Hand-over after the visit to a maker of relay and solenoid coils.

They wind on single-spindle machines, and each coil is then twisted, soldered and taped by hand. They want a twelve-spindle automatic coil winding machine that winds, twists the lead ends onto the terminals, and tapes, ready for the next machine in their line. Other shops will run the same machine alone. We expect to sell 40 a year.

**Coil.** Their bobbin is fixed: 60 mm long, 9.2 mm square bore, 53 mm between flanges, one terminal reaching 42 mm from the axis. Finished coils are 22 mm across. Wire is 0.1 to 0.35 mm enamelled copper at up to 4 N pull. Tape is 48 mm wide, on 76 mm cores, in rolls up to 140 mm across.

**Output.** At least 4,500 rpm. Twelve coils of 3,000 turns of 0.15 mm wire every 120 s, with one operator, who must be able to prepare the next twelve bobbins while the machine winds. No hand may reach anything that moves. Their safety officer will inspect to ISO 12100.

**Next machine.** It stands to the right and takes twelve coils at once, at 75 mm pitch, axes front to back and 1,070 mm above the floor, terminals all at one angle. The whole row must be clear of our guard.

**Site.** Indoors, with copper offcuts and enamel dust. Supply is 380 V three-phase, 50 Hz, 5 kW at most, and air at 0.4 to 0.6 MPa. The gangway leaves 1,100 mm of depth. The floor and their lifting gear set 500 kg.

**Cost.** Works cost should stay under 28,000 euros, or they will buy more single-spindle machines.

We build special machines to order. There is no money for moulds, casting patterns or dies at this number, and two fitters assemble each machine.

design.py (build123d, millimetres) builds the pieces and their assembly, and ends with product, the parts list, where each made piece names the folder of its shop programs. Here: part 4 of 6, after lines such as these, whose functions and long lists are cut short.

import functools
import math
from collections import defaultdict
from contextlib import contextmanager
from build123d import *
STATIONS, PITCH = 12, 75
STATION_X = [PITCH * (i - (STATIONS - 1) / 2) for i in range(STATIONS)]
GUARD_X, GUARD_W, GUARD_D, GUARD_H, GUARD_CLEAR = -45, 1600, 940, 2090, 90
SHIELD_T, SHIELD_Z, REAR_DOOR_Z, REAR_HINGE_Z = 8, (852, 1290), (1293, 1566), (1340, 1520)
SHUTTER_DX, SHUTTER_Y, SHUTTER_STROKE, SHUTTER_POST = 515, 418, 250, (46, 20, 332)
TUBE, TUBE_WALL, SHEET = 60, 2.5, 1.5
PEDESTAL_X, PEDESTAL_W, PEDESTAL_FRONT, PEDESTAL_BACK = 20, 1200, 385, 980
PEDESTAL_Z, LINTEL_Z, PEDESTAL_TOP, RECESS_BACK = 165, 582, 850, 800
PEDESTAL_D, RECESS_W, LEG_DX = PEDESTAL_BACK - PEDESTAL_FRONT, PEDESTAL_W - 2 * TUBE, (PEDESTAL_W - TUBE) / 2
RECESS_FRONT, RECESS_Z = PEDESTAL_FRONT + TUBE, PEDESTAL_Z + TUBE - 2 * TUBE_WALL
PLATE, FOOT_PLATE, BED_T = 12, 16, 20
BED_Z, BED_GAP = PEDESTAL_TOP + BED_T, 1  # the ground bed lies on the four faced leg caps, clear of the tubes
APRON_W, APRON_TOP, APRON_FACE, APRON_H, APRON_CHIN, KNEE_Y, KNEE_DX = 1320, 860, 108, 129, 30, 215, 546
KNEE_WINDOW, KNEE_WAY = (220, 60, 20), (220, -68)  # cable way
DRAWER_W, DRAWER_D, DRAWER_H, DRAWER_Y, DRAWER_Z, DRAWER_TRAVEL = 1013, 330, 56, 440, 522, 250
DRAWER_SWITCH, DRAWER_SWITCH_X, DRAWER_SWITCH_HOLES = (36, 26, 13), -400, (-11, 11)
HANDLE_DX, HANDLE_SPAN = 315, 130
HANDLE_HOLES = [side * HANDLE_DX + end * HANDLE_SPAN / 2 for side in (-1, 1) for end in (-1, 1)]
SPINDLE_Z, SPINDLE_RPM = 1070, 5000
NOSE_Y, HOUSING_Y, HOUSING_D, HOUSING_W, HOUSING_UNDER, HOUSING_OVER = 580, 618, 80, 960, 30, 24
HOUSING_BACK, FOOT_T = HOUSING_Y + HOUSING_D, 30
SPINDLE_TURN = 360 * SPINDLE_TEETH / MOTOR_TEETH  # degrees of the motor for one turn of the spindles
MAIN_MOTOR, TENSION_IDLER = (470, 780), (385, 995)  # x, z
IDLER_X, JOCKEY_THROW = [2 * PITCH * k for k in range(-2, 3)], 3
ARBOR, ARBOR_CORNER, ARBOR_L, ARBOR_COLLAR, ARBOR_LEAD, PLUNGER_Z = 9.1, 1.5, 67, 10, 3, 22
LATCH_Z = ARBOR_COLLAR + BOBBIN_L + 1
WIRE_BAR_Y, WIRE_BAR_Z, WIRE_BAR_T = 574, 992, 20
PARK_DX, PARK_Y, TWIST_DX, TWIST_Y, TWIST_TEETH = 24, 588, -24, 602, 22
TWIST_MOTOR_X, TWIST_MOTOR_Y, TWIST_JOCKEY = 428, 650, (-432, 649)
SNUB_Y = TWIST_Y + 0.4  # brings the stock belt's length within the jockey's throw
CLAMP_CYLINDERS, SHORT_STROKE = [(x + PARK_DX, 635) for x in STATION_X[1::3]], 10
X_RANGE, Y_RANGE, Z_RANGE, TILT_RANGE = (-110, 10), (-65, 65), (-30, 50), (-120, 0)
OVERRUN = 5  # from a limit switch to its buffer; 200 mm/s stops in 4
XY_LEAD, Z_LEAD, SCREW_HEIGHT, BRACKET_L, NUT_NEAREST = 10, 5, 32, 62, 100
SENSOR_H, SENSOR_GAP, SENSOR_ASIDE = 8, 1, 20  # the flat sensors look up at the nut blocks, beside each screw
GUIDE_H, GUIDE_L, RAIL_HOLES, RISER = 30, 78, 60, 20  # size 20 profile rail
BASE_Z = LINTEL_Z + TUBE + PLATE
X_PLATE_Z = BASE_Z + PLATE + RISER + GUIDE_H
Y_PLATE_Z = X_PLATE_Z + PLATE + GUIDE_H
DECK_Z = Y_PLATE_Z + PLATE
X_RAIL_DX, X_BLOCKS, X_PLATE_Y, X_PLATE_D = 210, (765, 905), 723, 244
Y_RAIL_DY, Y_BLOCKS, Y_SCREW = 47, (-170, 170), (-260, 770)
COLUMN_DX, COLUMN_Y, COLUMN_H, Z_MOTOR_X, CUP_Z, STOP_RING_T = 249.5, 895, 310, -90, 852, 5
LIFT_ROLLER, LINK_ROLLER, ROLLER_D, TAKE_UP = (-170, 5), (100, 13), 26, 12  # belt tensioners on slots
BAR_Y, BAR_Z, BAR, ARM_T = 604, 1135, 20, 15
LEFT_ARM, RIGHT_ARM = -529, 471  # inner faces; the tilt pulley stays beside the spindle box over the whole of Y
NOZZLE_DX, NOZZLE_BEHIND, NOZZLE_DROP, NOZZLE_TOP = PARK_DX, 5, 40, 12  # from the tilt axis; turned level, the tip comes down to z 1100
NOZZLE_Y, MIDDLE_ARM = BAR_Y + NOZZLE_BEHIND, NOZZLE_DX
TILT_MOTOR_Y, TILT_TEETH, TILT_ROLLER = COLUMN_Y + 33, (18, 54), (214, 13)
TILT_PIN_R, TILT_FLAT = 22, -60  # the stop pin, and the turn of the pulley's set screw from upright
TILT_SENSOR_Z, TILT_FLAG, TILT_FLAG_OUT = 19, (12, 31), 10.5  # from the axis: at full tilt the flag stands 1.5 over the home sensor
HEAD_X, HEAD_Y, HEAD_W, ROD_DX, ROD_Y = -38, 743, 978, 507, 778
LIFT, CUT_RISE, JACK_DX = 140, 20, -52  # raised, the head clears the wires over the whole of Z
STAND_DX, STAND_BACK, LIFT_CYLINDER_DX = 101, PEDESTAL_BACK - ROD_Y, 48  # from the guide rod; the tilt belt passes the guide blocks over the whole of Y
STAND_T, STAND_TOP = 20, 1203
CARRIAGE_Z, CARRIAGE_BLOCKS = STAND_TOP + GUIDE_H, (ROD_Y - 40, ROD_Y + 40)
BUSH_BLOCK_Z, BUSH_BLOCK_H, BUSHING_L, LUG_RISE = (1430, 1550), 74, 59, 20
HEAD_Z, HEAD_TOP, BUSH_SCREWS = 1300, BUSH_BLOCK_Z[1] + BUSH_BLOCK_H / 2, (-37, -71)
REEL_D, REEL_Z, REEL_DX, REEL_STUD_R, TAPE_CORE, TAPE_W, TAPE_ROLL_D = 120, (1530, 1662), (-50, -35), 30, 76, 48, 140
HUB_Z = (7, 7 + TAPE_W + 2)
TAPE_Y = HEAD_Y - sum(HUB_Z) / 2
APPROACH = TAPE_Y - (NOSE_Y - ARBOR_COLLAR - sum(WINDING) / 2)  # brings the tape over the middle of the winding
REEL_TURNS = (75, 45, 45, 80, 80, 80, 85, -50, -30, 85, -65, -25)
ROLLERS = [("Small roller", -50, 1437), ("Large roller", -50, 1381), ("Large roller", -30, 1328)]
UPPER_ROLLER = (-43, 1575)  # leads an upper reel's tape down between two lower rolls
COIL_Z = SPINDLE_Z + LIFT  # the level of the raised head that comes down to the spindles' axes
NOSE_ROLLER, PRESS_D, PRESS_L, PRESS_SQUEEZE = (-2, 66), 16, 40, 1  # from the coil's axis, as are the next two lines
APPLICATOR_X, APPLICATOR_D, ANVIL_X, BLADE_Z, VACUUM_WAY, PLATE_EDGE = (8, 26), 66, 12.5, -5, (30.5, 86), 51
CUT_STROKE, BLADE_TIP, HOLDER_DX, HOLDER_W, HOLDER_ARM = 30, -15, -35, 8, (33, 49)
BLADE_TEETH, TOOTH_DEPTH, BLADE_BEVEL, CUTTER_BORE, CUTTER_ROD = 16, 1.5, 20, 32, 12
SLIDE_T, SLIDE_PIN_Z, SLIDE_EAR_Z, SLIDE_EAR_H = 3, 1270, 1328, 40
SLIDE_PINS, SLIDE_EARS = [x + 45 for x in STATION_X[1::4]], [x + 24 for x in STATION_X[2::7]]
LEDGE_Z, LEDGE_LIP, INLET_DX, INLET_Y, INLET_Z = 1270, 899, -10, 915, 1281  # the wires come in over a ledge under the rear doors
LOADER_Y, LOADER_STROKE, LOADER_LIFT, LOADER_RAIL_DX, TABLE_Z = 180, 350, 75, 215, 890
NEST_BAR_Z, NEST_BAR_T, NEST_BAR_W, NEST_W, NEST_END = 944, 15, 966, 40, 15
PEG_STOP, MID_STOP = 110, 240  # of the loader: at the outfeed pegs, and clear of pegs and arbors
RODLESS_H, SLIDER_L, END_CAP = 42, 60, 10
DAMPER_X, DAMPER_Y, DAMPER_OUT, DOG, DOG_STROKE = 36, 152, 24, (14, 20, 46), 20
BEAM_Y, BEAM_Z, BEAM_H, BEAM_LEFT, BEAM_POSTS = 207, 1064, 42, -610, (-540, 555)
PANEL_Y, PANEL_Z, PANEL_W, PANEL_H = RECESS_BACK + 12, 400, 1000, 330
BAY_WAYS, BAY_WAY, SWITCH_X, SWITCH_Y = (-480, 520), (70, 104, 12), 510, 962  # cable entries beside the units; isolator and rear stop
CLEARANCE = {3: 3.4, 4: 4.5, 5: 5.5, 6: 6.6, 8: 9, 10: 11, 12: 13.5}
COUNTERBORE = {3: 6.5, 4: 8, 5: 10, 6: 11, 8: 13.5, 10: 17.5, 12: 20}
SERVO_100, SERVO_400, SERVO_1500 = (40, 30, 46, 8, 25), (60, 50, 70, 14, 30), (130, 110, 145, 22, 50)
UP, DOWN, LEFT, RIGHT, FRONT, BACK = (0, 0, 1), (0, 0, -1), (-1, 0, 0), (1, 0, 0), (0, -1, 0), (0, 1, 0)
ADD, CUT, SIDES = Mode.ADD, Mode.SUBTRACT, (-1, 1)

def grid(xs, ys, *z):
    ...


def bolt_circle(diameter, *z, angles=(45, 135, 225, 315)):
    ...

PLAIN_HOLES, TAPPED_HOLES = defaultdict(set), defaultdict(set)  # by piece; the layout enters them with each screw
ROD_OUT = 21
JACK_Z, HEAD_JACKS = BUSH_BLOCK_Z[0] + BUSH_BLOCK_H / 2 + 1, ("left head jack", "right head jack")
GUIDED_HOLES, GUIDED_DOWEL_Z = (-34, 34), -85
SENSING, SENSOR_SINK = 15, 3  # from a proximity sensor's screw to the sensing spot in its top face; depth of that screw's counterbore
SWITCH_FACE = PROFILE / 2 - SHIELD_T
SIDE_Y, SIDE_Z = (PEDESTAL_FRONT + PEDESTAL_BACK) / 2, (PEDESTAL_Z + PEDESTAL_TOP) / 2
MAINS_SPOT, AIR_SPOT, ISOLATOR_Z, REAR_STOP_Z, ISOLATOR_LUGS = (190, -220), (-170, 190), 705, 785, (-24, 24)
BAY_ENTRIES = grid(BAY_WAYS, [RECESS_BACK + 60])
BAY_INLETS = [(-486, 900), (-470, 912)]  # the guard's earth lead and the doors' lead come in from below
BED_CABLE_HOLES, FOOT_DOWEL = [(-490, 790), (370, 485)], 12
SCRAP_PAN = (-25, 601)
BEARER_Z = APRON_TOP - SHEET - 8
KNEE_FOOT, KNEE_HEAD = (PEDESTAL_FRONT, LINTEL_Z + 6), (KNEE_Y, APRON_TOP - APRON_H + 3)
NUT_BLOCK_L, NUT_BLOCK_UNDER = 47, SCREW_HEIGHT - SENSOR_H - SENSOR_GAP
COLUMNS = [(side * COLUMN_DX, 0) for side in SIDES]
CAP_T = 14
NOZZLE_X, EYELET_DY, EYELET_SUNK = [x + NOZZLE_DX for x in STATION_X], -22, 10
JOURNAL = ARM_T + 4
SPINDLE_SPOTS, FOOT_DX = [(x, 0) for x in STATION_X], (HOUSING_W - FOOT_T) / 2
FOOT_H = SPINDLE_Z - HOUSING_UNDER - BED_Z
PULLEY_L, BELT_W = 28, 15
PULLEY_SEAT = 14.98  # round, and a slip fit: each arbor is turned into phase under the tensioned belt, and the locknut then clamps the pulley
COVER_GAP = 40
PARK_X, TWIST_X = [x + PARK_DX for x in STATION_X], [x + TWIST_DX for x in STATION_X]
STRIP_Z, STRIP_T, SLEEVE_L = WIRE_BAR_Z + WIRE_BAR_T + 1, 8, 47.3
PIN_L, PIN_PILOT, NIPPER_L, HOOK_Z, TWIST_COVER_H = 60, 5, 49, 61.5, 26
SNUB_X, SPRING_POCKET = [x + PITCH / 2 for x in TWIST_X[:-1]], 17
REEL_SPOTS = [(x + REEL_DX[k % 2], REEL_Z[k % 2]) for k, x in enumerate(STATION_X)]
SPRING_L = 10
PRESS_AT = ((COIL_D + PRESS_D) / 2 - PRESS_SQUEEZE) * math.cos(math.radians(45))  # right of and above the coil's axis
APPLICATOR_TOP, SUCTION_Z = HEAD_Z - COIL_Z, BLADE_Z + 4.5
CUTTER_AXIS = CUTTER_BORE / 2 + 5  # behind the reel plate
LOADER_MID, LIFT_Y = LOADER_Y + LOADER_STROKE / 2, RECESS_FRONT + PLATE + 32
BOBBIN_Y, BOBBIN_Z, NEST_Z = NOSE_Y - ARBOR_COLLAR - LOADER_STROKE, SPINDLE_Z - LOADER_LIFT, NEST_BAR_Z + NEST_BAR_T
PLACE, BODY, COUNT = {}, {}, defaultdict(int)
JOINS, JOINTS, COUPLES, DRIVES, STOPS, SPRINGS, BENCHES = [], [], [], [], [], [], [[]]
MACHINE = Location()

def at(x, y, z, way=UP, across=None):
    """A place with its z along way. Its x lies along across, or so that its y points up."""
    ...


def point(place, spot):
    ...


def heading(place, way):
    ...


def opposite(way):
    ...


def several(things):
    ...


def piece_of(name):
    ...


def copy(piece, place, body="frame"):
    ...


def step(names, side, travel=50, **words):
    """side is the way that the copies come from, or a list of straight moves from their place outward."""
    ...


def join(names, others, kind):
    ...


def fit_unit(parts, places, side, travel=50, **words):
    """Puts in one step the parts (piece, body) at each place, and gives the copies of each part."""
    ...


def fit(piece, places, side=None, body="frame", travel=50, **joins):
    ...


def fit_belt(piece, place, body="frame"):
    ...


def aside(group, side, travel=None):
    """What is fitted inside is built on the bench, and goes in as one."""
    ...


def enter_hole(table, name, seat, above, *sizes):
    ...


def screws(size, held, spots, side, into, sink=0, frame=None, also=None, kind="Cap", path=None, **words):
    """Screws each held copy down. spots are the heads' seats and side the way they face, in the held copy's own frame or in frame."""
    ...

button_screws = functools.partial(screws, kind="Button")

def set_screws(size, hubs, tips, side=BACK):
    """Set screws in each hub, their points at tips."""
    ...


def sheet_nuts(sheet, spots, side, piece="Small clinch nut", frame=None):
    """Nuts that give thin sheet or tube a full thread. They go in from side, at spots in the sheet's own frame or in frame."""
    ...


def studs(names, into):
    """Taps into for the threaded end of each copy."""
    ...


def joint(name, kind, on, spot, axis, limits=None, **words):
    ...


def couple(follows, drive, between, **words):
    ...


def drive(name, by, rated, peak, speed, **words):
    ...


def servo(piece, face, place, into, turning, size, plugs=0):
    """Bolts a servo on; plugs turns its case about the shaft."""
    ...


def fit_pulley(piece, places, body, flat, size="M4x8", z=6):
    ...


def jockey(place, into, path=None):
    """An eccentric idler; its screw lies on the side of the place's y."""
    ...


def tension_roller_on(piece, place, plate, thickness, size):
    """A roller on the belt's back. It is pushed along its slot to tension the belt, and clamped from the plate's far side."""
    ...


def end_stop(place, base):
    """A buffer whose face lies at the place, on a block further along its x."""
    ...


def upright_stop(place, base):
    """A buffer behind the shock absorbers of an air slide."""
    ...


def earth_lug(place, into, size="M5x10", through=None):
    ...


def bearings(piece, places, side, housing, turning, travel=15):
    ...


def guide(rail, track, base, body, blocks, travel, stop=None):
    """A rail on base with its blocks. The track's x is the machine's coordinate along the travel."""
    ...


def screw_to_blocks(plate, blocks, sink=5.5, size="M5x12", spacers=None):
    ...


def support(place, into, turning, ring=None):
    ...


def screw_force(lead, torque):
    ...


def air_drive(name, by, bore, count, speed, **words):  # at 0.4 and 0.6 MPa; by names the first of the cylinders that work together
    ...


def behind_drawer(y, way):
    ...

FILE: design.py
def build_pedestal():
    """The welded frame with its panels: MIG, stitched on the sheet."""
    xs, ys = [PEDESTAL_X + side * LEG_DX for side in SIDES], (PEDESTAL_FRONT + TUBE / 2, PEDESTAL_BACK - TUBE / 2)
    levels = (PEDESTAL_Z + TUBE / 2, LINTEL_Z + TUBE / 2, PEDESTAL_TOP - TUBE / 2)
    front = [fit("Front leg", at(xs[0], ys[0], PEDESTAL_Z))]
    across = fit("Long tube", [at(xs[0] + TUBE / 2, ys[0], z, RIGHT, across) for z, across in zip(levels, (BACK, FRONT, FRONT))], RIGHT, weld=front[0])
    front.append(fit("Front leg", at(xs[1], ys[0], PEDESTAL_Z), RIGHT, weld=across))
    sides = fit("Side tube", [at(x, RECESS_FRONT, z, BACK) for x in xs for z in levels], BACK, weld=front)
    rear = fit("Rear leg", [at(x, ys[1], PEDESTAL_Z) for x in xs], BACK, weld=sides)
    behind = fit("Long tube", [at(xs[0] + TUBE / 2, ys[1], z, RIGHT) for z in levels[:2]], BACK, travel=80, weld=rear[0])
    join(behind, rear[1], "weld")
    corners = [(x, y, inward, deep) for y, deep in zip(ys, (1, -1)) for x, inward in zip(xs, (1, -1))]
    caps = fit("Leg cap", [at(x, y, PEDESTAL_TOP - PLATE) for x, y, _, _ in corners], UP, weld=front + rear)
    plates = fit("Foot plate", [at(x, y, PEDESTAL_Z - FOOT_PLATE * (a == b), (0, 0, a * b), (a, 0, 0)) for x, y, a, b in corners], DOWN, weld=front + rear)
    pads = fit("Stage pad", [at(x, y, LINTEL_Z + TUBE) for x, y in grid((-190, 190), ys)], UP, weld=[across[1], behind[1]] * 2)
    with aside("recess liner", UP, 650):
        liner = fit("Recess liner", at(PEDESTAL_X, RECESS_FRONT, RECESS_Z, RIGHT))
        switch_nuts = sheet_nuts(liner, grid(DRAWER_SWITCH_HOLES, [0], -SHEET), DOWN, frame=behind_drawer(RECESS_BACK - SHEET, FRONT))
    join(liner, [across[0], sides[0], sides[3]], "weld")
    lift_pad = fit("Lift pad", at(0, RECESS_FRONT, TABLE_Z + GUIDED_DOWEL_Z, BACK), BACK, weld=across[2])
    walls, bars = [], []
    for k, side in enumerate(SIDES):
        x, inward = PEDESTAL_X + side * RECESS_W / 2, (-side, 0, 0)
        walls.append(fit("Recess side", at(x - SHEET * k, RECESS_FRONT, RECESS_Z, RIGHT), inward, weld=[liner, sides[3 * k + 1]]))
        bars.append(fit("Runner bar", at(x - side * (SHEET + 10), DRAWER_Y + 15, DRAWER_Z + 30, BACK, inward), inward, weld=walls[k]))
    panel_bars = fit("Panel bar", [at(PEDESTAL_X + side * (PANEL_W / 2 - 13), RECESS_BACK, PANEL_Z, BACK) for side in SIDES], BACK, travel=200, weld=liner)
    roof = fit("Bay roof", at(0, 0, LINTEL_Z), BACK, travel=200, weld=[liner, behind[1]])
    floor = fit("Bay floor", at(0, 0, PEDESTAL_Z + TUBE), BACK, travel=200, weld=[liner, behind[0]])
    with aside("left panel", LEFT, 50):
        left_panel = fit("Left panel", at(xs[0] - TUBE / 2, SIDE_Y, SIDE_Z, LEFT))
        air_nuts = sheet_nuts(left_panel, grid((-48, 48), [0], 0), DOWN, "Clinch nut", PLACE[left_panel] * Pos(*AIR_SPOT))
    join(left_panel, [front[0], rear[0]], "weld")
    right_panel = fit("Right panel", at(xs[1] + TUBE / 2, SIDE_Y, SIDE_Z, RIGHT), RIGHT, weld=[front[1], rear[1]])
    with aside("switch plate", BACK, 50):
        switch_plate = fit("Switch plate", at(SWITCH_X, SWITCH_Y, 0, BACK))
        panel_nuts = sheet_nuts(switch_plate, grid(ISOLATOR_LUGS, ISOLATOR_LUGS, -SHEET), DOWN, frame=PLACE[switch_plate] * Pos(0, ISOLATOR_Z))
    join(switch_plate, [behind[1], rear[1]], "weld")
    knees = fit("Knee", [at(PEDESTAL_X + dx, 0, APRON_TOP, RIGHT) for dx in (-KNEE_DX - 5, KNEE_DX)], FRONT, weld=front)
    slope = (0, KNEE_HEAD[1] - KNEE_FOOT[1], KNEE_FOOT[0] - KNEE_HEAD[0])
    fit("Knee cover", at(PEDESTAL_X, *KNEE_FOOT, slope, LEFT), DOWN, weld=knees)
    bearers = fit("Apron bearer", [at(x, 0, BEARER_Z) for x in BEAM_POSTS], UP, weld=knees)
    boss = fit("Earth boss", at(PEDESTAL_X + RECESS_W / 2, ys[1], 505, LEFT), LEFT, weld=rear[1])
    for knee, side in zip(knees, (LEFT, RIGHT)):
        fit("Knee grommet", PLACE[knee] * Pos(*KNEE_WAY), side, travel=15, glue=knee)
    fit("Bay entry", [at(x, y, LINTEL_Z) for x, y in BAY_ENTRIES], UP, travel=15, glue=roof)
    fit("Small grommet", [PLACE[floor] * Pos(x, y, SHEET) for x, y in BAY_INLETS], UP, travel=15, snap=floor)
    with aside("machine feet", DOWN, 50):
        stems, _ = fit_unit([("Machine foot", "frame"), ("Machine foot pad", "frame")], [at(x, y + 15 * deep, 0) for x, y, _, deep in corners], None)
        fit("Foot nut", [PLACE[stem] * Pos(0, 0, PEDESTAL_Z - FOOT_PLATE - 14.8) for stem in stems], UP)
    studs(stems, plates)
    return dict(rear=rear, caps=caps, pads=pads, lift_pad=lift_pad, bars=bars, panel_bars=panel_bars, right_panel=right_panel, panel_nuts=panel_nuts, bearers=bearers, boss=boss,
                switch_plate=switch_plate, left_panel=left_panel, air_nuts=air_nuts, liner=liner, switch_nuts=switch_nuts)


def build_drawer(bars, liner, switch_nuts):
    middle, height = DRAWER_Y + DRAWER_D / 2, DRAWER_Z + 30
    lugs, back = grid(DRAWER_SWITCH_HOLES, [0], DRAWER_SWITCH[2] - 5), behind_drawer(DRAWER_Y + DRAWER_D, BACK)
    screws("M4x12", fit("Drawer switch", behind_drawer(RECESS_BACK - SHEET, FRONT), FRONT), lugs, UP, switch_nuts, 5, also=liner)
    runners = []
    for side, bar in zip(SIDES, bars):
        place = at(PEDESTAL_X + side * (DRAWER_W / 2 + 12), middle, height, (-side, 0, 0), BACK)
        outer, inner = fit_unit([("Runner outer", "frame"), ("Runner inner", "drawer")], place, (-side, 0, 0))
        button_screws("M4x8", outer, grid((-120, 120), [0], 1.5), UP, bar, travel=30)
        runners.append(inner)
    with aside("drawer", FRONT, 400):
        drawer = fit("Drawer", at(PEDESTAL_X, middle, DRAWER_Z), body="drawer")
        nuts = sheet_nuts(drawer, grid(HANDLE_HOLES, [SHEET - DRAWER_D / 2], 30), BACK, "Clinch nut")
        handles = fit("Drawer handle", [at(PEDESTAL_X + side * HANDLE_DX, DRAWER_Y, height, FRONT) for side in SIDES], FRONT, "drawer")
        screws("M5x20", handles, grid((-HANDLE_SPAN / 2, HANDLE_SPAN / 2), [0], 15), UP, nuts, 22)
        nuts = sheet_nuts(drawer, grid(DRAWER_SWITCH_HOLES, [0], -SHEET), DOWN, frame=back)
        screws("M4x12", fit("Drawer magnet", back, BACK, "drawer"), lugs, UP, nuts, 5, also=drawer)
    for side, runner in zip(SIDES, runners):
        button_screws("M4x8", drawer, grid([side * (DRAWER_W / 2 - SHEET)], (-60, 60), 30), (-side, 0, 0), runner)
    joint("drawer", "slide", "frame", (PEDESTAL_X, middle, height), FRONT, (0, DRAWER_TRAVEL), comes_out=True)


def screw_axis(name, place, base, nut_block, nut_at, limits):
    """Bracket, support, ball screw, coupling and servo in line along the place's z."""
    turning, along = name + " screw", heading(place, UP)
    seat = place * Pos(0, 0, BRACKET_L)
    with aside(name + " drive", [(0, 0, 25), heading(place, (0, 0, 170)), (0, 0, 250)]):
        bracket = fit("Motor bracket", place, body=BODY[base])
        support(seat, bracket, turning)
        with aside(name + " ball screw", along, 70):
            shaft, ball_nut = copy("Slide screw", seat, turning), copy("Slide nut", place * Pos(0, 0, nut_at), name)
            step([shaft, ball_nut], None)
            carrier = fit(nut_block, place * Pos(0, 0, nut_at + 10), along, name, 200)
            screws("M5x20", ball_nut, bolt_circle(38, 0), DOWN, carrier)
        coupling = fit("Coupling", place * Pos(0, 0, 14), opposite(along), turning, 60)
        motor = servo("Axis servo", SERVO_400, place, bracket, turning, "M5x16")
        set_screws("M4x8", coupling, (0, 6.5, 7))
        set_screws("M4x10", coupling, (0, 4.5, 27))
    screws("M6x20", bracket, [(x, PLATE - SCREW_HEIGHT, z) for x, z in grid((-40, 40), (12, 50))], BACK, base)
    joint(name, "slide", BODY[base], point(PLACE[carrier], (0, 0, 0)), along, limits)
    joint(turning, "hinge", BODY[base], point(seat, (0, 0, 12)), along)
    couple(turning, name, [shaft, ball_nut], ratio=-360 / XY_LEAD, unit=True)
    drive(name, motor, screw_force(XY_LEAD, 1.27), screw_force(XY_LEAD, 3.8), 200)
    return carrier


def sensors(places, into):
    names = fit("Proximity sensor", places, heading(several(places)[0], UP), BODY[into], 15)
    screws("M3x12", names, [(0, 0, SENSOR_H - SENSOR_SINK)], UP, into, SENSOR_SINK)


def sensor_row(start, limits):
    """Where limit, home and limit lie along a nut block that begins at start: each limit sees it an overrun before the buffer."""
    return [spot - SENSING for spot in (start + limits[0] + OVERRUN, start - 15, start + NUT_BLOCK_L + limits[1] - OVERRUN)]


def build_lift_unit():
    """The Y plate with two lifting columns, a ball screw inside each, and the belts under it."""
    on = "nozzle Y"
    plate = fit("Y plate", at(0, COLUMN_Y, Y_PLATE_Z), body=on)
    rods, pulleys = [], []
    for (x, _), turning in zip(COLUMNS, ("left lift screw", "right lift screw")):
        foot = at(x, COLUMN_Y, DECK_Z)
        support(foot, plate, turning, fit("Support ring", foot, UP, on))
        with aside(turning, UP, 80):
            shaft, ball_nut = copy("Lift screw", foot * Rot(0, 0, 180), turning), copy("Lift nut", at(x, COLUMN_Y, CUP_Z - 10), "nozzle Z")
            step([shaft, ball_nut], None)
            cup = fit("Nut cup", at(x, COLUMN_Y, CUP_Z), UP, "nozzle Z", 110)
            screws("M5x20", ball_nut, bolt_circle(38, 0), DOWN, cup)
            rods.append(fit("Lifting rod", at(x, COLUMN_Y, CUP_Z + 42), UP, "nozzle Z", 70, press=cup))
            set_screws("M5x8", cup, (0, 15, 52))
            upper = fit("Stop ring", at(x, COLUMN_Y, CUP_Z + 60), UP, "nozzle Z", 240, glue=cup)
        column = fit("Column", foot, UP, on, 380)
        screws("M5x16", plate, bolt_circle(66, 5.5 - PLATE), DOWN, column, 5.5, foot)
        cap = fit("Column cap", foot * Pos(0, 0, COLUMN_H - CAP_T), UP, on, 90)
        screws("M5x16", cap, bolt_circle(62, CAP_T - 5.5, angles=(0, 90, 180, 270)), UP, column, 5.5)
        bushing = fit("Column bushing", foot * Pos(0, 0, COLUMN_H), UP, on, 170)
        screws("M6x12", bushing, bolt_circle(60, 3.9), UP, cap, 6.1)
        fit("Stop ring", foot * Pos(0, 0, COLUMN_H + 10), UP, on, glue=bushing)
        levels = (2, 15) if x < 0 else (15,)
        pulleys += [fit_pulley("Screw pulley", at(x, COLUMN_Y, Y_PLATE_Z - drop, DOWN), turning, 4.5) for drop in levels]
        joint(turning, "hinge", on, point(foot, (0, 0, 12)), UP)
        if x < 0:  # the right screw lifts its nut alike, through the link belt
            couple(turning, "nozzle Z", [shaft, ball_nut], ratio=-360 / Z_LEAD, unit=True)
            STOPS.append({"joint": "nozzle Z", "at": Z_RANGE[1], "between": [upper, bushing]})
            heights = (CUP_Z + Z_RANGE[1] - OVERRUN, CUP_Z - 10 + Z_RANGE[0] + 2)  # they see the nut's flange: home at the top, away from the work, and the lower limit
            studs(fit("Barrel sensor", [at(x - 25, COLUMN_Y, z, LEFT) for z in heights], LEFT, on), column)
    motor = servo("Brake servo", SERVO_400, at(Z_MOTOR_X, COLUMN_Y, DECK_Z, DOWN), plate, "lift motor", "M5x16")
    pinion = fit_pulley("Drive pulley", at(Z_MOTOR_X, COLUMN_Y, Y_PLATE_Z - 2, DOWN), "lift motor", 6.5)
    joint("nozzle Z", "slide", on, (-COLUMN_DX, COLUMN_Y, DECK_Z + COLUMN_H), UP, Z_RANGE)
    joint("lift motor", "hinge", on, (Z_MOTOR_X, COLUMN_Y, DECK_Z), UP)
    couple("lift motor", "left lift screw", [pinion, pulleys[0]], belt=fit_belt("Lift belt", at(0, COLUMN_Y, Y_PLATE_Z - 12.5), on))
    couple("right lift screw", "left lift screw", [pulleys[2], pulleys[1]], belt=fit_belt("Link belt", at(0, COLUMN_Y, Y_PLATE_Z - 25.5), on))
    for piece, (x, dy) in (("Short tension roller", LIFT_ROLLER), ("Long tension roller", LINK_ROLLER)):
        tension_roller_on(piece, at(x, COLUMN_Y + dy, Y_PLATE_Z, DOWN), plate, PLATE, "M6x20")
    drive("nozzle Z", motor, screw_force(Z_LEAD, 1.27), screw_force(Z_LEAD, 3.8), 200, brake=True)
    return plate, rods


def build_stage(pads):
    base = fit("Stage base", at(0, SIDE_Y, BASE_Z), BACK, travel=620)
    screws("M8x20", base, grid((-172, 172), ((TUBE - PEDESTAL_D) / 2, (PEDESTAL_D - TUBE) / 2), PLATE), UP, pads)
    blocks = []
    for side in SIDES:
        track = at(side * X_RAIL_DX, 0, X_PLATE_Z - GUIDE_H, UP, BACK)
        riser = fit("Rail riser", track * Pos((sum(X_BLOCKS) + sum(X_RANGE)) / 2, 0, -RISER), UP)
        screws("M6x20", riser, grid((-120, 120), (-17, 17), 11), UP, base, 9)
        blocks += guide("X rail", track, riser, "nozzle X", X_BLOCKS, X_RANGE, end_stop)
    nut_at = NUT_NEAREST - X_RANGE[0]
    start = at(0, X_PLATE_Y - NUT_BLOCK_L - 10 - nut_at, BASE_Z + PLATE + SCREW_HEIGHT, BACK)
    sensors([at(SENSOR_ASIDE, y, BASE_Z + PLATE, UP, BACK) for y in sensor_row(X_PLATE_Y - NUT_BLOCK_L, X_RANGE)], base)
    carrier = screw_axis("nozzle X", start, base, "X nut block", nut_at, X_RANGE)
    x_plate = fit("X plate", at(0, X_PLATE_Y, X_PLATE_Z), UP, "nozzle X", 150)
    screw_to_blocks(x_plate, blocks)
    screws("M6x25", carrier, grid((-28, 28), [24], 32), DOWN, x_plate, 32)
    blocks = sum((guide("Y rail", at(0, COLUMN_Y + side * Y_RAIL_DY, X_PLATE_Z + PLATE), x_plate, "nozzle Y", Y_BLOCKS, Y_RANGE, end_stop) for side in SIDES), [])
    nut_at = NUT_NEAREST - Y_RANGE[0]
    start = at(*Y_SCREW, X_PLATE_Z + PLATE + SCREW_HEIGHT, RIGHT)
    sensors([at(x, Y_SCREW[1] - SENSOR_ASIDE, X_PLATE_Z + PLATE) for x in sensor_row(Y_SCREW[0] + nut_at + 10, Y_RANGE)], x_plate)
    carrier = screw_axis("nozzle Y", start, x_plate, "Y nut block", nut_at, Y_RANGE)
    with aside("lift unit", UP, 150):
        y_plate, rods = build_lift_unit()
    screw_to_blocks(y_plate, blocks)
    screws("M6x16", y_plate, [(68, 3.5, z) for z in (12, 35)], BACK, carrier, 6.5, PLACE[carrier])
    return rods


def build_bed(caps):
    """The bed, with all that is screwed to it from below."""
    with aside("bed", UP, 450):
        bed = fit("Bed", at(0, 0, PEDESTAL_TOP))
        fit("Dowel", [at(side * FOOT_DX, HOUSING_Y + FOOT_DOWEL, BED_Z - 12) for side in SIDES], UP, press=bed)
        feet = [fit(piece, at(side * FOOT_DX, HOUSING_Y, BED_Z, RIGHT), UP) for side, piece in zip(SIDES, ("Left housing foot", "Right housing foot"))]
        screws("M10x25", bed, grid((-FOOT_DX, FOOT_DX), (HOUSING_Y - 20, HOUSING_Y + 45), 11), DOWN, feet, 11 - BED_GAP)
        stand_x = [HEAD_X + side * (ROD_DX + STAND_DX) for side in SIDES]
        stands = [fit(piece, at(x, ROD_Y, BED_Z, RIGHT), UP) for x, piece in zip(stand_x, ("Left stand", "Right stand"))]
        screws("M8x25", bed, grid(stand_x, (ROD_Y - 190, ROD_Y - 40, ROD_Y + 110), 10), DOWN, stands, 10 - BED_GAP)
        posts = fit("Shutter post", [at(side * SHUTTER_DX, SHUTTER_Y, BED_Z) for side in SIDES], UP)
        screws("M6x25", bed, [(side * SHUTTER_DX + dx, SHUTTER_Y + SHUTTER_POST[1] / 2, 10) for side in SIDES for dx in (-9, 9)], DOWN, posts, 10 - BED_GAP)
        earth_lug(at(420, 900, PEDESTAL_TOP + BED_GAP, DOWN), bed)
        face = at(MAIN_MOTOR[0], HOUSING_BACK - 15, MAIN_MOTOR[1], BACK)
        plate = fit("Motor plate", face, DOWN)
        screws("M8x25", bed, grid((MAIN_MOTOR[0] - 32, MAIN_MOTOR[0] + 32), [HOUSING_BACK - 7.5], 11), UP, plate, 9)
        motor = servo("Spindle servo", SERVO_1500, face, plate, "spindle drive", "M8x30", -90)
        pinion = fit_pulley("Motor pulley", face * Pos(0, 0, 15), "spindle drive", 10.5, "M6x10", 7)
    fit("Bed grommet", [at(x, y, BED_Z) for x, y in BED_CABLE_HOLES], UP, press=bed)
    screws("M12x20", bed, [(*point(PLACE[cap], (0, 0, 0))[:2], 7) for cap in caps], UP, caps, 13)
    button_screws("M5x8", fit("Scrap pan", at(*SCRAP_PAN, BED_Z), UP), grid((-385, 385), [-45], 1), UP, bed)
    return bed, feet, stands, posts, motor, pinion


SPINDLES = [f"spindle {k + 1}" for k in range(STATIONS)]
TWISTERS = ["twisters"] + [f"twister {k + 1}" for k in range(1, STATIONS)]


def row(y, z, way=UP, dx=0, across=None):
    return [at(x + dx, y, z, way, across) for x in STATION_X]


def build_spindle_box(bed, feet, motor, pinion):
    with aside("tension idler", UP, 150):
        post = fit("Tension post", at(TENSION_IDLER[0], HOUSING_BACK, BED_Z))
        studs(fit("Idler", at(TENSION_IDLER[0], HOUSING_BACK, TENSION_IDLER[1], BACK), BACK), post)
    screws("M6x25", post, grid((-58, -36), [-10], PLATE), UP, bed)
    fit("Dowel", [at(side * FOOT_DX, HOUSING_Y + HOUSING_D / 2, BED_Z + FOOT_H - 12) for side in SIDES], UP, press=feet)
    with aside("spindle box", UP, 250):
        housing = fit("Spindle housing", at(0, HOUSING_Y, SPINDLE_Z, BACK))
        front = bearings("Spindle bearing", row(HOUSING_Y, SPINDLE_Z, BACK), FRONT, housing, SPINDLES)
        fit("Bearing spacer", row(HOUSING_Y + 9, SPINDLE_Z, BACK), BACK, SPINDLES, 80)
        rear = bearings("Spindle bearing", row(HOUSING_BACK - 9, SPINDLE_Z, BACK), BACK, housing, SPINDLES)
        cap = fit("Bearing cap", at(0, HOUSING_Y, SPINDLE_Z, FRONT), FRONT)
        button_screws("M5x16", cap, grid([PITCH * k for k in (-6, -5, -3, -1, 1, 3, 5, 6)], [0], 6), UP, housing)
        shafts = fit("Spindle", row(NOSE_Y, SPINDLE_Z, BACK), FRONT, SPINDLES, 140, press=front)
        join(shafts, rear, "press")
        index = fit("Index block", at(STATION_X[0] - 33, HOUSING_BACK, SPINDLE_Z, BACK), BACK)
        screws("M4x20", index, grid([0], (-11, 11), 11), UP, housing, 4)
        studs(fit("Barrel sensor", at(STATION_X[0] - 18.5, HOUSING_BACK + 7.5, SPINDLE_Z, LEFT), LEFT), index)  # the first pulley's set screw passes it at 1
        first, *others = row(HOUSING_BACK, SPINDLE_Z, BACK)
        pulleys = [fit_pulley("Spindle pulley", first, SPINDLES[0], PULLEY_SEAT / 2, "M5x10", 7.5),
                   *fit_pulley("Spindle pulley", others, SPINDLES[1:], PULLEY_SEAT / 2, "M5x6", 7.5)]
        fit("Spindle locknut", row(HOUSING_BACK + PULLEY_L, SPINDLE_Z, BACK), BACK, SPINDLES)
        studs(fit("Idler", [at(x, HOUSING_BACK, SPINDLE_Z, BACK) for x in IDLER_X], BACK), housing)
        arbors = fit("Arbor", row(NOSE_Y, SPINDLE_Z, FRONT), FRONT, SPINDLES)
        set_screws("M5x6", shafts, (0, 4.5, 12))
        fit("Ball plunger", row(NOSE_Y - PLUNGER_Z, SPINDLE_Z + ARBOR / 2), UP, SPINDLES, 15, press=arbors)
        latches = fit("Latch plunger", row(NOSE_Y - LATCH_Z, SPINDLE_Z + ARBOR / 2), UP, SPINDLES, 15, press=arbors)
    screws("M10x60", housing, [(x, HOUSING_OVER - 11, z) for x, z in grid((FOOT_DX, -FOOT_DX), (18, 62))], BACK, feet, 11)
    band = fit_belt("Spindle belt", at(0, HOUSING_BACK + PULLEY_L, SPINDLE_Z, FRONT))
    spots = grid([PITCH * k for k in (-5, -1, 1, 5)], [HOUSING_BACK], SPINDLE_Z - 8)
    spacers = fit("Cover spacer", [at(*spot, BACK) for spot in spots], BACK)
    cover = fit("Belt cover", at(0, HOUSING_BACK, SPINDLE_Z, RIGHT), UP, travel=250)
    screws("M5x50", cover, [(x, y + COVER_GAP + SHEET, z) for x, y, z in spots], BACK, housing, frame=MACHINE, also=spacers)
    joint("spindle drive", "hinge", "frame", (MAIN_MOTOR[0], HOUSING_BACK - 20, MAIN_MOTOR[1]), BACK)
    for x, name, wheel in zip(STATION_X, SPINDLES, pulleys):
        joint(name, "hinge", "frame", (x, HOUSING_Y + HOUSING_D / 2, SPINDLE_Z), BACK)
        couple(name, "spindle drive", [wheel, pinion], belt=band)
    drive("spindle drive", motor, 4.8, 10, SPINDLE_RPM * SPINDLE_TURN / 60)  # the motor can give 14.3; the drive's torque limit keeps to what the supply bears
    return latches


def build_wire_bar(feet):
    top = WIRE_BAR_Z + WIRE_BAR_T
    with aside("twist drive", FRONT, 170):
        face = at(TWIST_MOTOR_X, TWIST_MOTOR_Y, WIRE_BAR_Z - 42)
        plate = fit("Twist motor plate", face)
        motor = servo("Twist servo", SERVO_100, face, plate, "twist motor", "M4x12", 180)
        pinion = fit_pulley("Twist pinion", face * Pos(0, 0, 9), "twist motor", 3.5, "M3x3", 5.5)
    screws("M4x35", feet[1], grid([HOUSING_W / 2 - 4.5], (TWIST_MOTOR_Y - 22, TWIST_MOTOR_Y + 22), WIRE_BAR_Z - 38), RIGHT, plate, 4.5, MACHINE)
    with aside("wire bar", FRONT, 130):
        bar = fit("Wire bar", at(0, WIRE_BAR_Y, WIRE_BAR_Z))
        with aside("twister shafts", UP, 50):  # the upper bearing is pressed on by its inner ring, and then into the bar by its outer ring
            shafts = fit("Twister", row(TWIST_Y, top, UP, TWIST_DX, LEFT), body=TWISTERS)
            join(shafts, bearings("Twister bearing", row(TWIST_Y, top - 5, dx=TWIST_DX), DOWN, bar, TWISTERS, 50), "press")
        # a flat sleeve presses both rings of the lower bearing, while a stepped anvil backs the bar and the twister's end
        join(shafts, bearings("Twister bearing", row(TWIST_Y, WIRE_BAR_Z, dx=TWIST_DX), DOWN, bar, TWISTERS, 35), "press")
        pulleys = fit_pulley("Twister pulley", row(TWIST_Y, WIRE_BAR_Z, DOWN, TWIST_DX), TWISTERS, 2.5, "M3x4", 6.5)
        studs(fit("Snub idler", [at(x, SNUB_Y, WIRE_BAR_Z, DOWN) for x in SNUB_X], DOWN), bar)
        barrels, pistons = fit_unit([("Short cylinder", "frame"), ("Short piston", "wire clamps")], [at(x, y, WIRE_BAR_Z) for x, y in CLAMP_CYLINDERS], DOWN)
        screws("M4x20", bar, [(x + dx, y, top - 5) for x, y in CLAMP_CYLINDERS for dx in (-12.5, 12.5)], UP, barrels, 5, MACHINE)
        floors = [at(x, y, top - SPRING_POCKET) for x, y in CLAMP_CYLINDERS]
        for floor, spring in zip(floors, fit("Clamp spring", floors, UP)):
            enter_hole(PLAIN_HOLES, bar, floor, 0, CLEARANCE[8], WIRE_BAR_T)
            enter_hole(PLAIN_HOLES, bar, floor, SPRING_POCKET, COUNTERBORE[8], SPRING_POCKET)
            SPRINGS.append({"copy": spring, "from": ["frame", point(floor, (0, 0, 0))], "to": ["wire clamps", point(floor, (0, 0, SPRING_POCKET + 1))]})
        strip = fit("Clamp strip", at(0, WIRE_BAR_Y, STRIP_Z), UP, "wire clamps", 80)
        button_screws("M4x16", strip, [(x, y, STRIP_Z + STRIP_T) for x, y in CLAMP_CYLINDERS], UP, pistons, frame=MACHINE)
        fit("Scrap sleeve", row(PARK_Y, STRIP_Z, dx=PARK_DX), UP, "wire clamps", press=strip)
        with aside("parking pins", UP, 85):
            pins = studs(fit("Parking pin", row(PARK_Y, top - PIN_PILOT, dx=PARK_DX)), bar)
            fit("Clamp ring", row(PARK_Y, top + PIN_L - 1, dx=PARK_DX), DOWN, travel=80, press=pins)  # they give 0.3, so that all twelve sleeves press
        nippers = fit("Wire nipper", row(WIRE_BAR_Y, STRIP_Z, FRONT, PARK_DX), FRONT, "wire clamps")
        button_screws("M3x6", nippers, grid((-4, 4), [STRIP_T / 2], 1.5), UP, strip)
    for side, foot, ys in zip(SIDES, feet, ((14, 50), (30, 52))):
        screws("M6x35", foot, grid([side * (HOUSING_W / 2 - 6.5)], ys, WIRE_BAR_T / 2), (side, 0, 0), bar, 6.5, PLACE[bar])
    jockey(at(*TWIST_JOCKEY, WIRE_BAR_Z, DOWN), bar, [(0, 0, -55), (80, 0, 0), (0, -300, 0)])
    band = fit_belt("Twist belt", at(0, TWIST_Y, WIRE_BAR_Z - 21))
    spots = grid([STATION_X[k] for k in (0, 4, 7, 10)], [WIRE_BAR_Y + 10.5])
    spacers = fit("Twist spacer", [at(*spot, WIRE_BAR_Z, DOWN) for spot in spots], DOWN, travel=30)
    cover = fit("Twist cover", at(0, WIRE_BAR_Y, WIRE_BAR_Z, RIGHT), FRONT, travel=60)
    screws("M5x35", cover, [(*spot, WIRE_BAR_Z - TWIST_COVER_H) for spot in spots], DOWN, bar, frame=MACHINE, also=spacers)
    joint("twist motor", "hinge", "frame", point(face, (0, 0, 0)), UP)
    couple("twist motor", TWISTERS[0], [pinion, pulleys[0]], belt=band)
    for k, (x, name, wheel) in enumerate(zip(TWIST_X, TWISTERS, pulleys)):
        joint(name, "hinge", "frame", (x, TWIST_Y, WIRE_BAR_Z + WIRE_BAR_T / 2), UP)
        if k:
            couple(name, TWISTERS[0], [wheel, pulleys[0]], belt=band)
    drive(TWISTERS[0], motor, 0.32, 0.95, 18000)
    joint("wire clamps", "slide", "frame", (PARK_X[5], PARK_Y, STRIP_Z), UP, (0, SHORT_STROKE))
    air_drive("wire clamps", [barrels[0], pistons[0]], 16, len(CLAMP_CYLINDERS), 50)  # without air the springs keep the wires pinched


def fit_nozzles(bar, xs):
    fit("Nozzle", [at(x, NOZZLE_Y, BAR_Z) for x in xs], UP, BODY[bar], 60)
    set_screws("M4x10", bar, grid(xs, [NOZZLE_BEHIND - 1.5], 0), FRONT)

def build_nozzle_frame(rods):
    on, tilt = "nozzle Z", "nozzle tilt"
    with aside("nozzle frame", UP, 250):
        beam = fit("Nozzle beam", at(0, COLUMN_Y, BAR_Z - BAR / 2), body=on)
        studs(fit("Wire eyelet", row(COLUMN_Y + EYELET_DY, BAR_Z + BAR / 2 - EYELET_SUNK, dx=NOZZLE_DX), UP, on), beam)
        left = fit("Left nozzle arm", at(LEFT_ARM - ARM_T, BAR_Y, BAR_Z, RIGHT), LEFT, on)
        arm_screws = (COLUMN_Y - BAR_Y - 42, COLUMN_Y - BAR_Y - 8)
        screws("M6x20", left, grid(arm_screws, [0], 6.5), DOWN, beam, 6.5)
        left_ring = bearings("Tilt bearing", at(LEFT_ARM, BAR_Y, BAR_Z, LEFT), RIGHT, left, tilt)
        with aside("nozzle bar", RIGHT, 50):
            bar = fit("Nozzle bar", at(0, BAR_Y, BAR_Z), body=tilt)
            fit("Drive trunnion", at(LEFT_ARM + 2, BAR_Y, BAR_Z, LEFT), LEFT, tilt, press=[bar, left_ring])
            middle = fit("Middle trunnion", at(MIDDLE_ARM, BAR_Y, BAR_Z, RIGHT), RIGHT, tilt, press=bar)
            set_screws("M4x5", bar, grid((LEFT_ARM + 12, MIDDLE_ARM - JOURNAL / 2 - 10), [0], 4.5), UP)
            fit_nozzles(bar, NOZZLE_X[: STATIONS // 2])
        with aside("middle nozzle arm", RIGHT, 45):
            steady = fit("Middle nozzle arm", at(MIDDLE_ARM - ARM_T / 2, BAR_Y, BAR_Z, RIGHT), body=on)
            fit("Middle bush", PLACE[steady], RIGHT, on, press=steady)
        screws("M8x70", beam, [(MIDDLE_ARM, 22, BAR / 2)], BACK, steady)
        with aside("right nozzle bar", RIGHT, 50):
            bar = fit("Right nozzle bar", at(0, BAR_Y, BAR_Z), body=tilt, press=middle)
            idle = fit("Idle trunnion", at(RIGHT_ARM - 2, BAR_Y, BAR_Z, RIGHT), RIGHT, tilt, press=bar)
            fit_nozzles(bar, NOZZLE_X[STATIONS // 2 :])
        set_screws("M4x5", bar, (MIDDLE_ARM + JOURNAL / 2 + 10, 0, 4.5), UP)
        with aside("right nozzle arm", RIGHT, 30):
            right = fit("Right nozzle arm", at(RIGHT_ARM, BAR_Y, BAR_Z, RIGHT), body=on)
            join(bearings("Tilt bearing", at(RIGHT_ARM, BAR_Y, BAR_Z, RIGHT), LEFT, right, tilt), idle, "press")
        screws("M6x20", right, grid(arm_screws, [0], ARM_T - 6.5), UP, beam, 6.5)
        motor = servo("Axis servo", SERVO_400, at(LEFT_ARM, TILT_MOTOR_Y, BAR_Z, LEFT), left, "tilt motor", "M5x16", 180)
        outside = LEFT_ARM - ARM_T
        pinion = fit_pulley("Tilt pinion", at(outside - 2, TILT_MOTOR_Y, BAR_Z, LEFT), "tilt motor", 6.5, "M4x5")
        fit("Dowel", at(outside + 12, BAR_Y + TILT_PIN_R, BAR_Z, LEFT), LEFT, on, press=left)
        wheel = fit_pulley("Tilt pulley", at(outside - 2, BAR_Y, BAR_Z, LEFT) * Rot(0, 0, TILT_FLAT), tilt, 5.5, "M5x30")
        set_screws("M5x20", wheel, point(Rot(0, 0, TILT_RANGE[0] - TILT_FLAT), (-TILT_FLAG[0], TILT_FLAG[1], -TILT_FLAG_OUT)), UP)  # the flag for tilt home
        sensors(at(outside + 5.5, BAR_Y + TILT_FLAG[0] + SENSING, BAR_Z + TILT_SENSOR_Z, UP, FRONT), left)
        band = fit_belt("Tilt belt", at(outside - 3.5, BAR_Y, BAR_Z, LEFT), on)
        tension_roller_on("Short tension roller", at(outside, BAR_Y + TILT_ROLLER[0], BAR_Z + TILT_ROLLER[1], LEFT), left, ARM_T, "M6x25")
    screws("M10x25", beam, [(x, y, 9) for x, y in COLUMNS], UP, rods, 11)
    joint(tilt, "hinge", on, (0, BAR_Y, BAR_Z), RIGHT, TILT_RANGE)
    joint("tilt motor", "hinge", on, (LEFT_ARM, TILT_MOTOR_Y, BAR_Z), RIGHT)
    couple("tilt motor", tilt, [pinion, wheel], belt=band)
    gearing = TILT_TEETH[1] / TILT_TEETH[0]
    drive(tilt, motor, round(1.27 * gearing, 1), round(3.8 * gearing, 1), 180)


def rodless(piece, track, start, travel, base, body):
    stroke = travel[1] - travel[0]
    barrel, slider = copy(piece, track * Pos(start + sum(travel) / 2, 0, 0), BODY[base]), copy("Cylinder slider", track * Pos(start, 0, 0), body)
    step([barrel, slider], heading(track, UP))
    end = (stroke + SLIDER_L + END_CAP) / 2
    screws("M4x40", barrel, grid((-end, end), (-17.5, 17.5), 32), UP, base, 6)
    return [barrel, slider]


def build_reels(plate):
    on = "tape lift"
    reels = [f"reel {k + 1}" for k in range(STATIONS)]
    centres = [at(x, HEAD_Y, z, FRONT) for x, z in REEL_SPOTS]
    turns = [centre * Rot(0, 0, turn) for centre, turn in zip(centres, REEL_TURNS)]
    keyholes = bolt_circle(2 * REEL_STUD_R, 3, angles=(0, 180))
    axles = studs(fit("Reel axle", centres, FRONT, on), plate)
    felts = fit("Brake felt", centres, FRONT, on, 100, glue=axles)
    with aside("reel hubs", FRONT, 100):
        hubs = fit("Reel hub", turns, body=reels)
        backs = fit("Reel flange", [turn * at(0, 0, HUB_Z[0], DOWN, BACK) for turn in turns], BACK, reels)
        button_screws("M6x12", backs, keyholes, UP, hubs)
        (rings,) = fit_unit([("Core ring", reels)], [centre * Pos(0, 0, sum(HUB_Z) / 2) for centre in centres], None, in_place="opened")
        join(rings, hubs, "press")
    fit("Reel washer", [centre * Pos(0, 0, HUB_Z[1]) for centre in centres], FRONT, on)
    seat = HUB_Z[1] + 1.6
    springs = fit("Brake spring", [centre * Pos(0, 0, seat) for centre in centres], FRONT, on)
    fit("Thumb nut", [centre * Pos(0, 0, seat + SPRING_L) for centre in centres], FRONT, on)
    fit("Tape roll", turns[-2:], FRONT, reels[-2:], 100, press=rings[-2:])
    screws("M6x12", fit("Reel flange", [turn * Pos(0, 0, HUB_Z[1]) for turn in turns], FRONT, reels), keyholes, UP, hubs)
    for name, centre, felt, hub, spring in zip(reels, centres, felts, hubs, springs):
        joint(name, "hinge", on, point(centre, (0, 0, sum(HUB_Z) / 2)), FRONT, holds_by=[felt, hub])
        SPRINGS.append({"copy": spring, "from": [on, point(centre, (0, 0, seat))], "to": [on, point(centre, (0, 0, seat + SPRING_L))]})


def build_applicators(plate):
    on, cutter, behind = "tape lift", "tape cutters", HEAD_Y + PLATE
    rollers, fixings = [f"press roller {k + 1}" for k in range(STATIONS)], grid([sum(APPLICATOR_X) / 2], (PLATE_EDGE + 8, APPLICATOR_TOP - 10))
    with aside("applicators", FRONT, 80):
        blocks = fit("Applicator", row(HEAD_Y, COIL_Z, FRONT), body=on)
        fit("Press roller", row(TAPE_Y, COIL_Z + PRESS_AT, FRONT, PRESS_AT), [(-22, 0, 0), (0, -80, 0)], rollers)
        fit("Press pin", row(HEAD_Y, COIL_Z + PRESS_AT, FRONT, PRESS_AT), FRONT, on, 70, press=blocks)
    screws("M5x20", plate, [(x + dx, COIL_Z + dz - HEAD_Z, 5.5) for x in STATION_X for dx, dz in fixings], DOWN, blocks, 5.5)
    for name, x in zip(rollers, STATION_X):
        joint(name, "hinge", on, (x + PRESS_AT, TAPE_Y, COIL_Z + PRESS_AT), BACK)
    with aside("cutter slide", DOWN, 150):
        back = HOLDER_DX - HOLDER_W / 2
        holders, soles = fit("Blade holder", row(behind + 0.1, COIL_Z, RIGHT, back), body=cutter), row(TAPE_Y, COIL_Z + BLADE_Z, DOWN, back, BACK)
        blades = fit("Tape blade", soles, DOWN, cutter, 20)
        button_screws("M3x6", blades, grid((-12, 12), [HOLDER_W / 2], 1), UP, holders)
        fit("Tape wiper", soles, DOWN, cutter, 20, glue=blades)
        fit("Tape clamp", soles, FRONT, cutter, 60, glue=holders)
        slide = fit("Cutter slide", at(0, behind + 0.1, COIL_Z), BACK, cutter)
        button_screws("M4x10", slide, [(x + HOLDER_DX, SLIDE_T, z) for x, z in grid(STATION_X, (HOLDER_ARM[0] + 4, HOLDER_ARM[1] - 4))], BACK, holders)
    studs(fit("Slide pin", [at(x, behind, SLIDE_PIN_Z, BACK) for x in SLIDE_PINS], BACK, on), plate)
    glands = [at(x - ROD_OUT, behind + CUTTER_AXIS, SLIDE_EAR_Z, RIGHT, DOWN) for x in SLIDE_EARS]
    barrels, pistons = fit_unit([("Cutter cylinder", on), ("Cutter piston", cutter)], glands, BACK)
    screws("M4x45", barrels, grid((-17, 17), [CUTTER_AXIS - 7], -7), BACK, plate, 7)
    button_screws("M4x10", slide, [(x + SLIDE_T, behind + CUTTER_AXIS, SLIDE_EAR_Z) for x in SLIDE_EARS], RIGHT, pistons, frame=MACHINE)
    joint(cutter, "slide", on, point(glands[0], (0, 0, -7)), RIGHT, (0, CUT_STROKE))
    air_drive(cutter, [barrels[0], pistons[0]], CUTTER_BORE, 2, 150)
    rows = [(piece, row(HEAD_Y, z, FRONT, dx)) for piece, dx, z in ROLLERS]
    rows.append(("Small roller", row(HEAD_Y, UPPER_ROLLER[1], FRONT, UPPER_ROLLER[0])[1::2]))
    rows.append(("Nose roller", row(HEAD_Y, COIL_Z + NOSE_ROLLER[1], FRONT, NOSE_ROLLER[0])))
    for roller, places in rows:
        fit(roller, places, FRONT, on, 80)
        studs(fit("Roller pin", places, FRONT, on, 80), plate)
    covers = fit("Applicator cover", row(HEAD_Y - APPLICATOR_D, COIL_Z, FRONT), FRONT, on)
    button_screws("M3x10", covers, [(*spot, 3) for spot in fixings], UP, blocks)


def build_taping_head(stands):
    carriage, head = "tape approach", "tape lift"
    corners, pushers, lifters = [], [], []
    for side, stand in zip(SIDES, stands):
        out, x = (side, 0, 0), HEAD_X + side * ROD_DX
        corner, wall = at(x, ROD_Y, CARRIAGE_Z, UP, out), x + side * (STAND_DX + STAND_T / 2)
        blocks = guide("Approach rail", at(x + side * STAND_DX, 0, STAND_TOP, UP, BACK), stand, carriage, CARRIAGE_BLOCKS, (-APPROACH, 0), upright_stop)
        pushers.append(rodless("Approach cylinder", at(wall, 0, STAND_TOP - 33, out, BACK), ROD_Y, (-APPROACH, 0), stand, carriage))
        with aside(f"{piece_of(stand).lower()} carriage", UP, 100):
            plate = fit("Head carriage", corner, body=carriage)
            screws("M8x16", plate, [(0, 0, 3)], DOWN, fit("Head rod", corner * Pos(0, 0, PLATE - 4), UP, carriage), 3)
            lifters.append(fit_unit([("Lift cylinder", carriage), ("Lift piston", head)], corner * Pos(LIFT_CYLINDER_DX, 0, PLATE), UP))
            screws("M5x16", plate, grid((LIFT_CYLINDER_DX - 16, LIFT_CYLINDER_DX + 16), (-16, 16), 5.5), DOWN, lifters[-1][0], 5.5)
        screw_to_blocks(plate, blocks)
        link = fit("Carriage link", at(wall + side * RODLESS_H, ROD_Y, STAND_TOP - 33, out), out, carriage)
        screws("M5x16", link, grid((-20, 20), (-17.5, 17.5), 8), UP, pushers[-1][1])
        screws("M5x16", link, grid((-20, 20), [69], 8), UP, plate)
        corners.append(corner)
    with aside("taping head", UP, 450):
        plate = fit("Reel plate", at(0, HEAD_Y + PLATE, HEAD_Z, FRONT), body=head)
        lugs, jacks = [], []
        for side, corner in zip(SIDES, corners):
            blocks = []
            for z in BUSH_BLOCK_Z:
                with aside(f"bushing block {COUNT['Bushing block'] + 1}", BACK, 60):
                    blocks.append(fit("Bushing block", at(HEAD_X + side * ROD_DX, ROD_Y, z, (0, 0, side), (side, 0, 0)), body=head))
                    mouth = PLACE[blocks[-1]] * Pos(0, 0, BUSH_BLOCK_H / 2)
                    fit("Head bushing", mouth, (0, 0, side), head, 72)
                    button_screws("M4x10", fit("Bushing keeper", mouth, (0, 0, side), head), [(-18, -18, 2), (18, 18, 2)], UP, blocks[-1])
                screws("M6x20", plate, [(x, -28.5, dz) for x, dz in grid(BUSH_SCREWS, (-20, 20))], FRONT, blocks[-1], 6.5, PLACE[blocks[-1]])
                if z < JACK_Z:
                    jacks.append(fit_unit([("Jack cylinder", head), ("Jack piston", HEAD_JACKS[side > 0])], at(HEAD_X + side * (ROD_DX + JACK_DX), ROD_Y, JACK_Z, DOWN, LEFT), UP, 100))
                    screws("M4x45", jacks[-1][0], grid((-20.5, 20.5), [14], -32), BACK, plate, 9)
            lugs.append(fit("Lift lug", corner * Pos(0, 0, HEAD_TOP + LUG_RISE - CARRIAGE_Z), UP, head))
            screws("M5x35", lugs[-1], grid((-33, -55), (-14, 14), PLATE - 7), UP, blocks[1], 7)
        for place, into in ((at(-415, HEAD_Y + PLATE, 1520, BACK), plate), (at(430, 2 * ROD_Y - HEAD_Y - PLATE, 1535, BACK), blocks[1])):
            button_screws("M4x8", fit("Conduit clip", place, BACK, head), [(18, 0, 1.2)], UP, into)
        build_applicators(plate)
        build_reels(plate)
        eyes = fit("Tape sensor", [at(-505, HEAD_Y, 1332, FRONT) * Rot(0, 0, -25), at(444, HEAD_Y, 1364, FRONT)], FRONT, head)
        screws("M4x20", eyes, [(0, 0, 13)], UP, plate, 7)
        studs(fit("Head knob", at(440, HEAD_Y, 1480, FRONT), FRONT, head), plate)
    fit("Rod nut", [PLACE[lug] * Pos(LIFT_CYLINDER_DX, 0, PLATE) for lug in lugs], UP, head)
    dampers = studs(fit("Shock absorber", [PLACE[lug] * Pos(33, 14, PLATE) for lug in lugs], UP, head, 90), lugs)
    joint(carriage, "slide", "frame", (HEAD_X, ROD_Y, CARRIAGE_Z), BACK, (-APPROACH, 0))
    joint(head, "slide", carriage, (HEAD_X, ROD_Y, BUSH_BLOCK_Z[0]), UP, (-LIFT, 0), after={carriage: -APPROACH})
    STOPS.append({"joint": head, "at": -LIFT, "between": [dampers[0], lifters[0][0]]})
    air_drive(carriage, pushers[0], 25, 2, 200)
    air_drive(head, lifters[0], 32, 2, 200, brake=True)
    for name, jack in zip(HEAD_JACKS, jacks):
        joint(name, "slide", head, point(PLACE[jack[0]], (0, 0, -5)), DOWN, (0, CUT_RISE))
        air_drive(name, jack, 32, 1, 100)


def build_back(bed, stands):
    """The wires come from the user's production spools on the floor behind, which are changed outside the guard."""
    stand_x, along = [HEAD_X + side * (ROD_DX + STAND_DX) for side in SIDES], [GUARD_X + 240 * k for k in range(-3, 4)]
    with aside("wire ledge", BACK, 100):
        ledge = fit("Wire ledge", at(GUARD_X, 0, LEDGE_Z, RIGHT))
        nuts = sheet_nuts(ledge, grid(along, [PEDESTAL_BACK - 2], LEDGE_Z - 12), FRONT, "Clinch nut", MACHINE)
        for places in (row(LEDGE_LIP, LEDGE_Z + 13, FRONT, NOZZLE_DX), row(INLET_Y, LEDGE_Z + 2, UP, INLET_DX)):  # down to the nozzles, and up to the tensioners
            for seat in places:
                enter_hole(PLAIN_HOLES, ledge, seat, 0, CLEARANCE[4], 3)
            eyelets = fit("Wire eyelet", places, heading(seat, UP))
            studs(eyelets, fit("Small nut", [place * at(0, 0, -2, DOWN) for place in places], heading(seat, DOWN), travel=15))
    button_screws("M5x12", ledge, grid(stand_x, (920, 955), LEDGE_Z + 2), UP, stands, frame=MACHINE)
    shield = fit("Back shield", at(GUARD_X, PEDESTAL_BACK, 0, BACK), BACK)
    face = PEDESTAL_BACK + SHIELD_T
    for spots, into in ((grid(along, [face], LEDGE_Z - 12), nuts), (grid(along[1:-1], [face], BED_Z - 9), bed), ([(x, face, BED_Z + dz) for x, dz in grid(stand_x, (140, 270))], stands)):
        button_screws("M5x16", shield, spots, BACK, into, frame=MACHINE, also=ledge if into is nuts else None)
    fit("Inlet bush", row(face, INLET_Z, BACK, INLET_DX), BACK, glue=shield)


def build_shutter(bed, posts):
    middle = BED_Z + SHUTTER_POST[2] - SHUTTER_STROKE - END_CAP - SLIDER_L / 2
    lifters = [rodless("Shutter cylinder", at(side * SHUTTER_DX, SHUTTER_Y, 0, FRONT, UP), middle, (0, SHUTTER_STROKE), post, "shutter") for side, post in zip(SIDES, posts)]
    switch = fit("Guard switch", at(80 - SHUTTER_DX, SHUTTER_Y - RODLESS_H + SWITCH_FACE + 1.5, BED_Z, UP, LEFT), UP)
    button_screws("M5x16", switch, grid((-27, 27), [0], 6), UP, bed)
    shutter = fit("Shutter", at(0, SHUTTER_Y - RODLESS_H, BED_Z, FRONT), UP, "shutter", 350)
    for side, hand, post, (_, slider) in zip(SIDES, ("Left", "Right"), posts, lifters):
        button_screws("M5x16", shutter, grid((-20, 20), (-17.5, 17.5), RODLESS_H + SHIELD_T), UP, slider, frame=PLACE[slider])
        screen = fit(f"{hand} inner screen", at(0, SHUTTER_Y + SHUTTER_POST[1], BED_Z, FRONT), UP, travel=350)
        button_screws("M5x16", screen, grid([side * (SHUTTER_DX - 10)], (60, 140, 220), -SHIELD_T), DOWN, post)
    joint("shutter", "slide", "frame", point(PLACE[lifters[0][1]], (0, 0, 23)), UP, (0, SHUTTER_STROKE))
    air_drive("shutter", lifters[0], 25, 2, 300)


def build_loader(lifter):
    lift, loader = "loader lift", "loader"
    table = fit("Loader table", at(0, LOADER_MID, TABLE_Z), FRONT, lift, 450)
    screws("M6x16", table, grid((-32, 32), (-20, 20), 5.5), UP, lifter[1], 6.5, PLACE[lifter[1]])
    tracks = [at(x, 0, TABLE_Z + PLATE, UP, BACK) for x in (-LOADER_RAIL_DX, LOADER_RAIL_DX, 0)]
    blocks = sum((guide("Loader rail", track, table, loader, [LOADER_Y], (0, LOADER_STROKE)) for track in tracks[:2]), [])
    tip, lane, level = DAMPER_X + 12, DAMPER_Y + PEG_STOP - DOG[0] / 2, TABLE_Z + PLATE + 13  # the dog steps in front of the shock absorber
    screws("M6x35", fit("Stop guide", at(tip + 12, lane, TABLE_Z + PLATE, UP, BACK), UP, lift), grid((-15, 15), [0], 25), UP, table)
    pin = at(tip + DOG[2] + ROD_OUT, lane, level, LEFT)
    with aside("loader stop", UP, 50):
        stopper = fit_unit([("Stop cylinder", lift), ("Stop piston", "loader stop")], pin, None)
        studs(stopper[1], fit("Stop dog", pin * Pos(0, 0, ROD_OUT), LEFT, "loader stop"))
    screws("M4x35", stopper[0], grid((-12.5, 12.5), [13], -30), BACK, table)
    pusher = rodless("Loader cylinder", tracks[2], LOADER_Y, (0, LOADER_STROKE), table, loader)
    spacers = fit("Loader spacer", [PLACE[name] for name in blocks], UP, loader)
    with aside("nest bar", UP, 50):
        bar = fit("Nest bar", at(0, LOADER_Y, NEST_BAR_Z), body=loader)
        lug = fit("Damper lug", at(DAMPER_X, DAMPER_Y, NEST_BAR_Z), DOWN, loader)
        screws("M4x20", bar, grid((-5.5, 5.5), [12], 10), UP, lug, 5, PLACE[lug])
        studs(fit("Shock absorber", at(DAMPER_X, DAMPER_Y + DAMPER_OUT, level, BACK), BACK, loader), lug)
    screw_to_blocks(bar, blocks, 7.5, "M5x25", spacers)
    screws("M5x16", bar, grid((-17.5, 17.5), (-20, 20), 8), UP, pusher[1], 7)
    nests = fit("Nest", row(BOBBIN_Y, NEST_Z), UP, loader)
    screws("M5x25", nests, grid([0], (-18, -44), 16), UP, bar, 8)
    ends = fit("Nest end", [at(side * (NEST_BAR_W - NEST_END) / 2, LOADER_Y + 5, NEST_Z) for side in SIDES], UP, loader)
    screws("M5x25", ends, grid([0], (-18, 18), 16), UP, bar, 21)
    joint(lift, "slide", "frame", (0, LIFT_Y, TABLE_Z - 60), UP, (0, LOADER_LIFT), after={"shutter": SHUTTER_STROKE, loader: MID_STOP})
    joint(loader, "slide", lift, (0, LOADER_Y, TABLE_Z + 35), BACK, (0, LOADER_STROKE), after={"shutter": SHUTTER_STROKE})
    joint("loader stop", "slide", lift, point(pin, (0, 0, 0)), LEFT, (0, DOG_STROKE))
    air_drive("loader stop", stopper, 16, 1, 50)
    air_drive(lift, lifter, 50, 1, 100, brake=True)
    air_drive(loader, pusher, 25, 1, 300)
    return nests
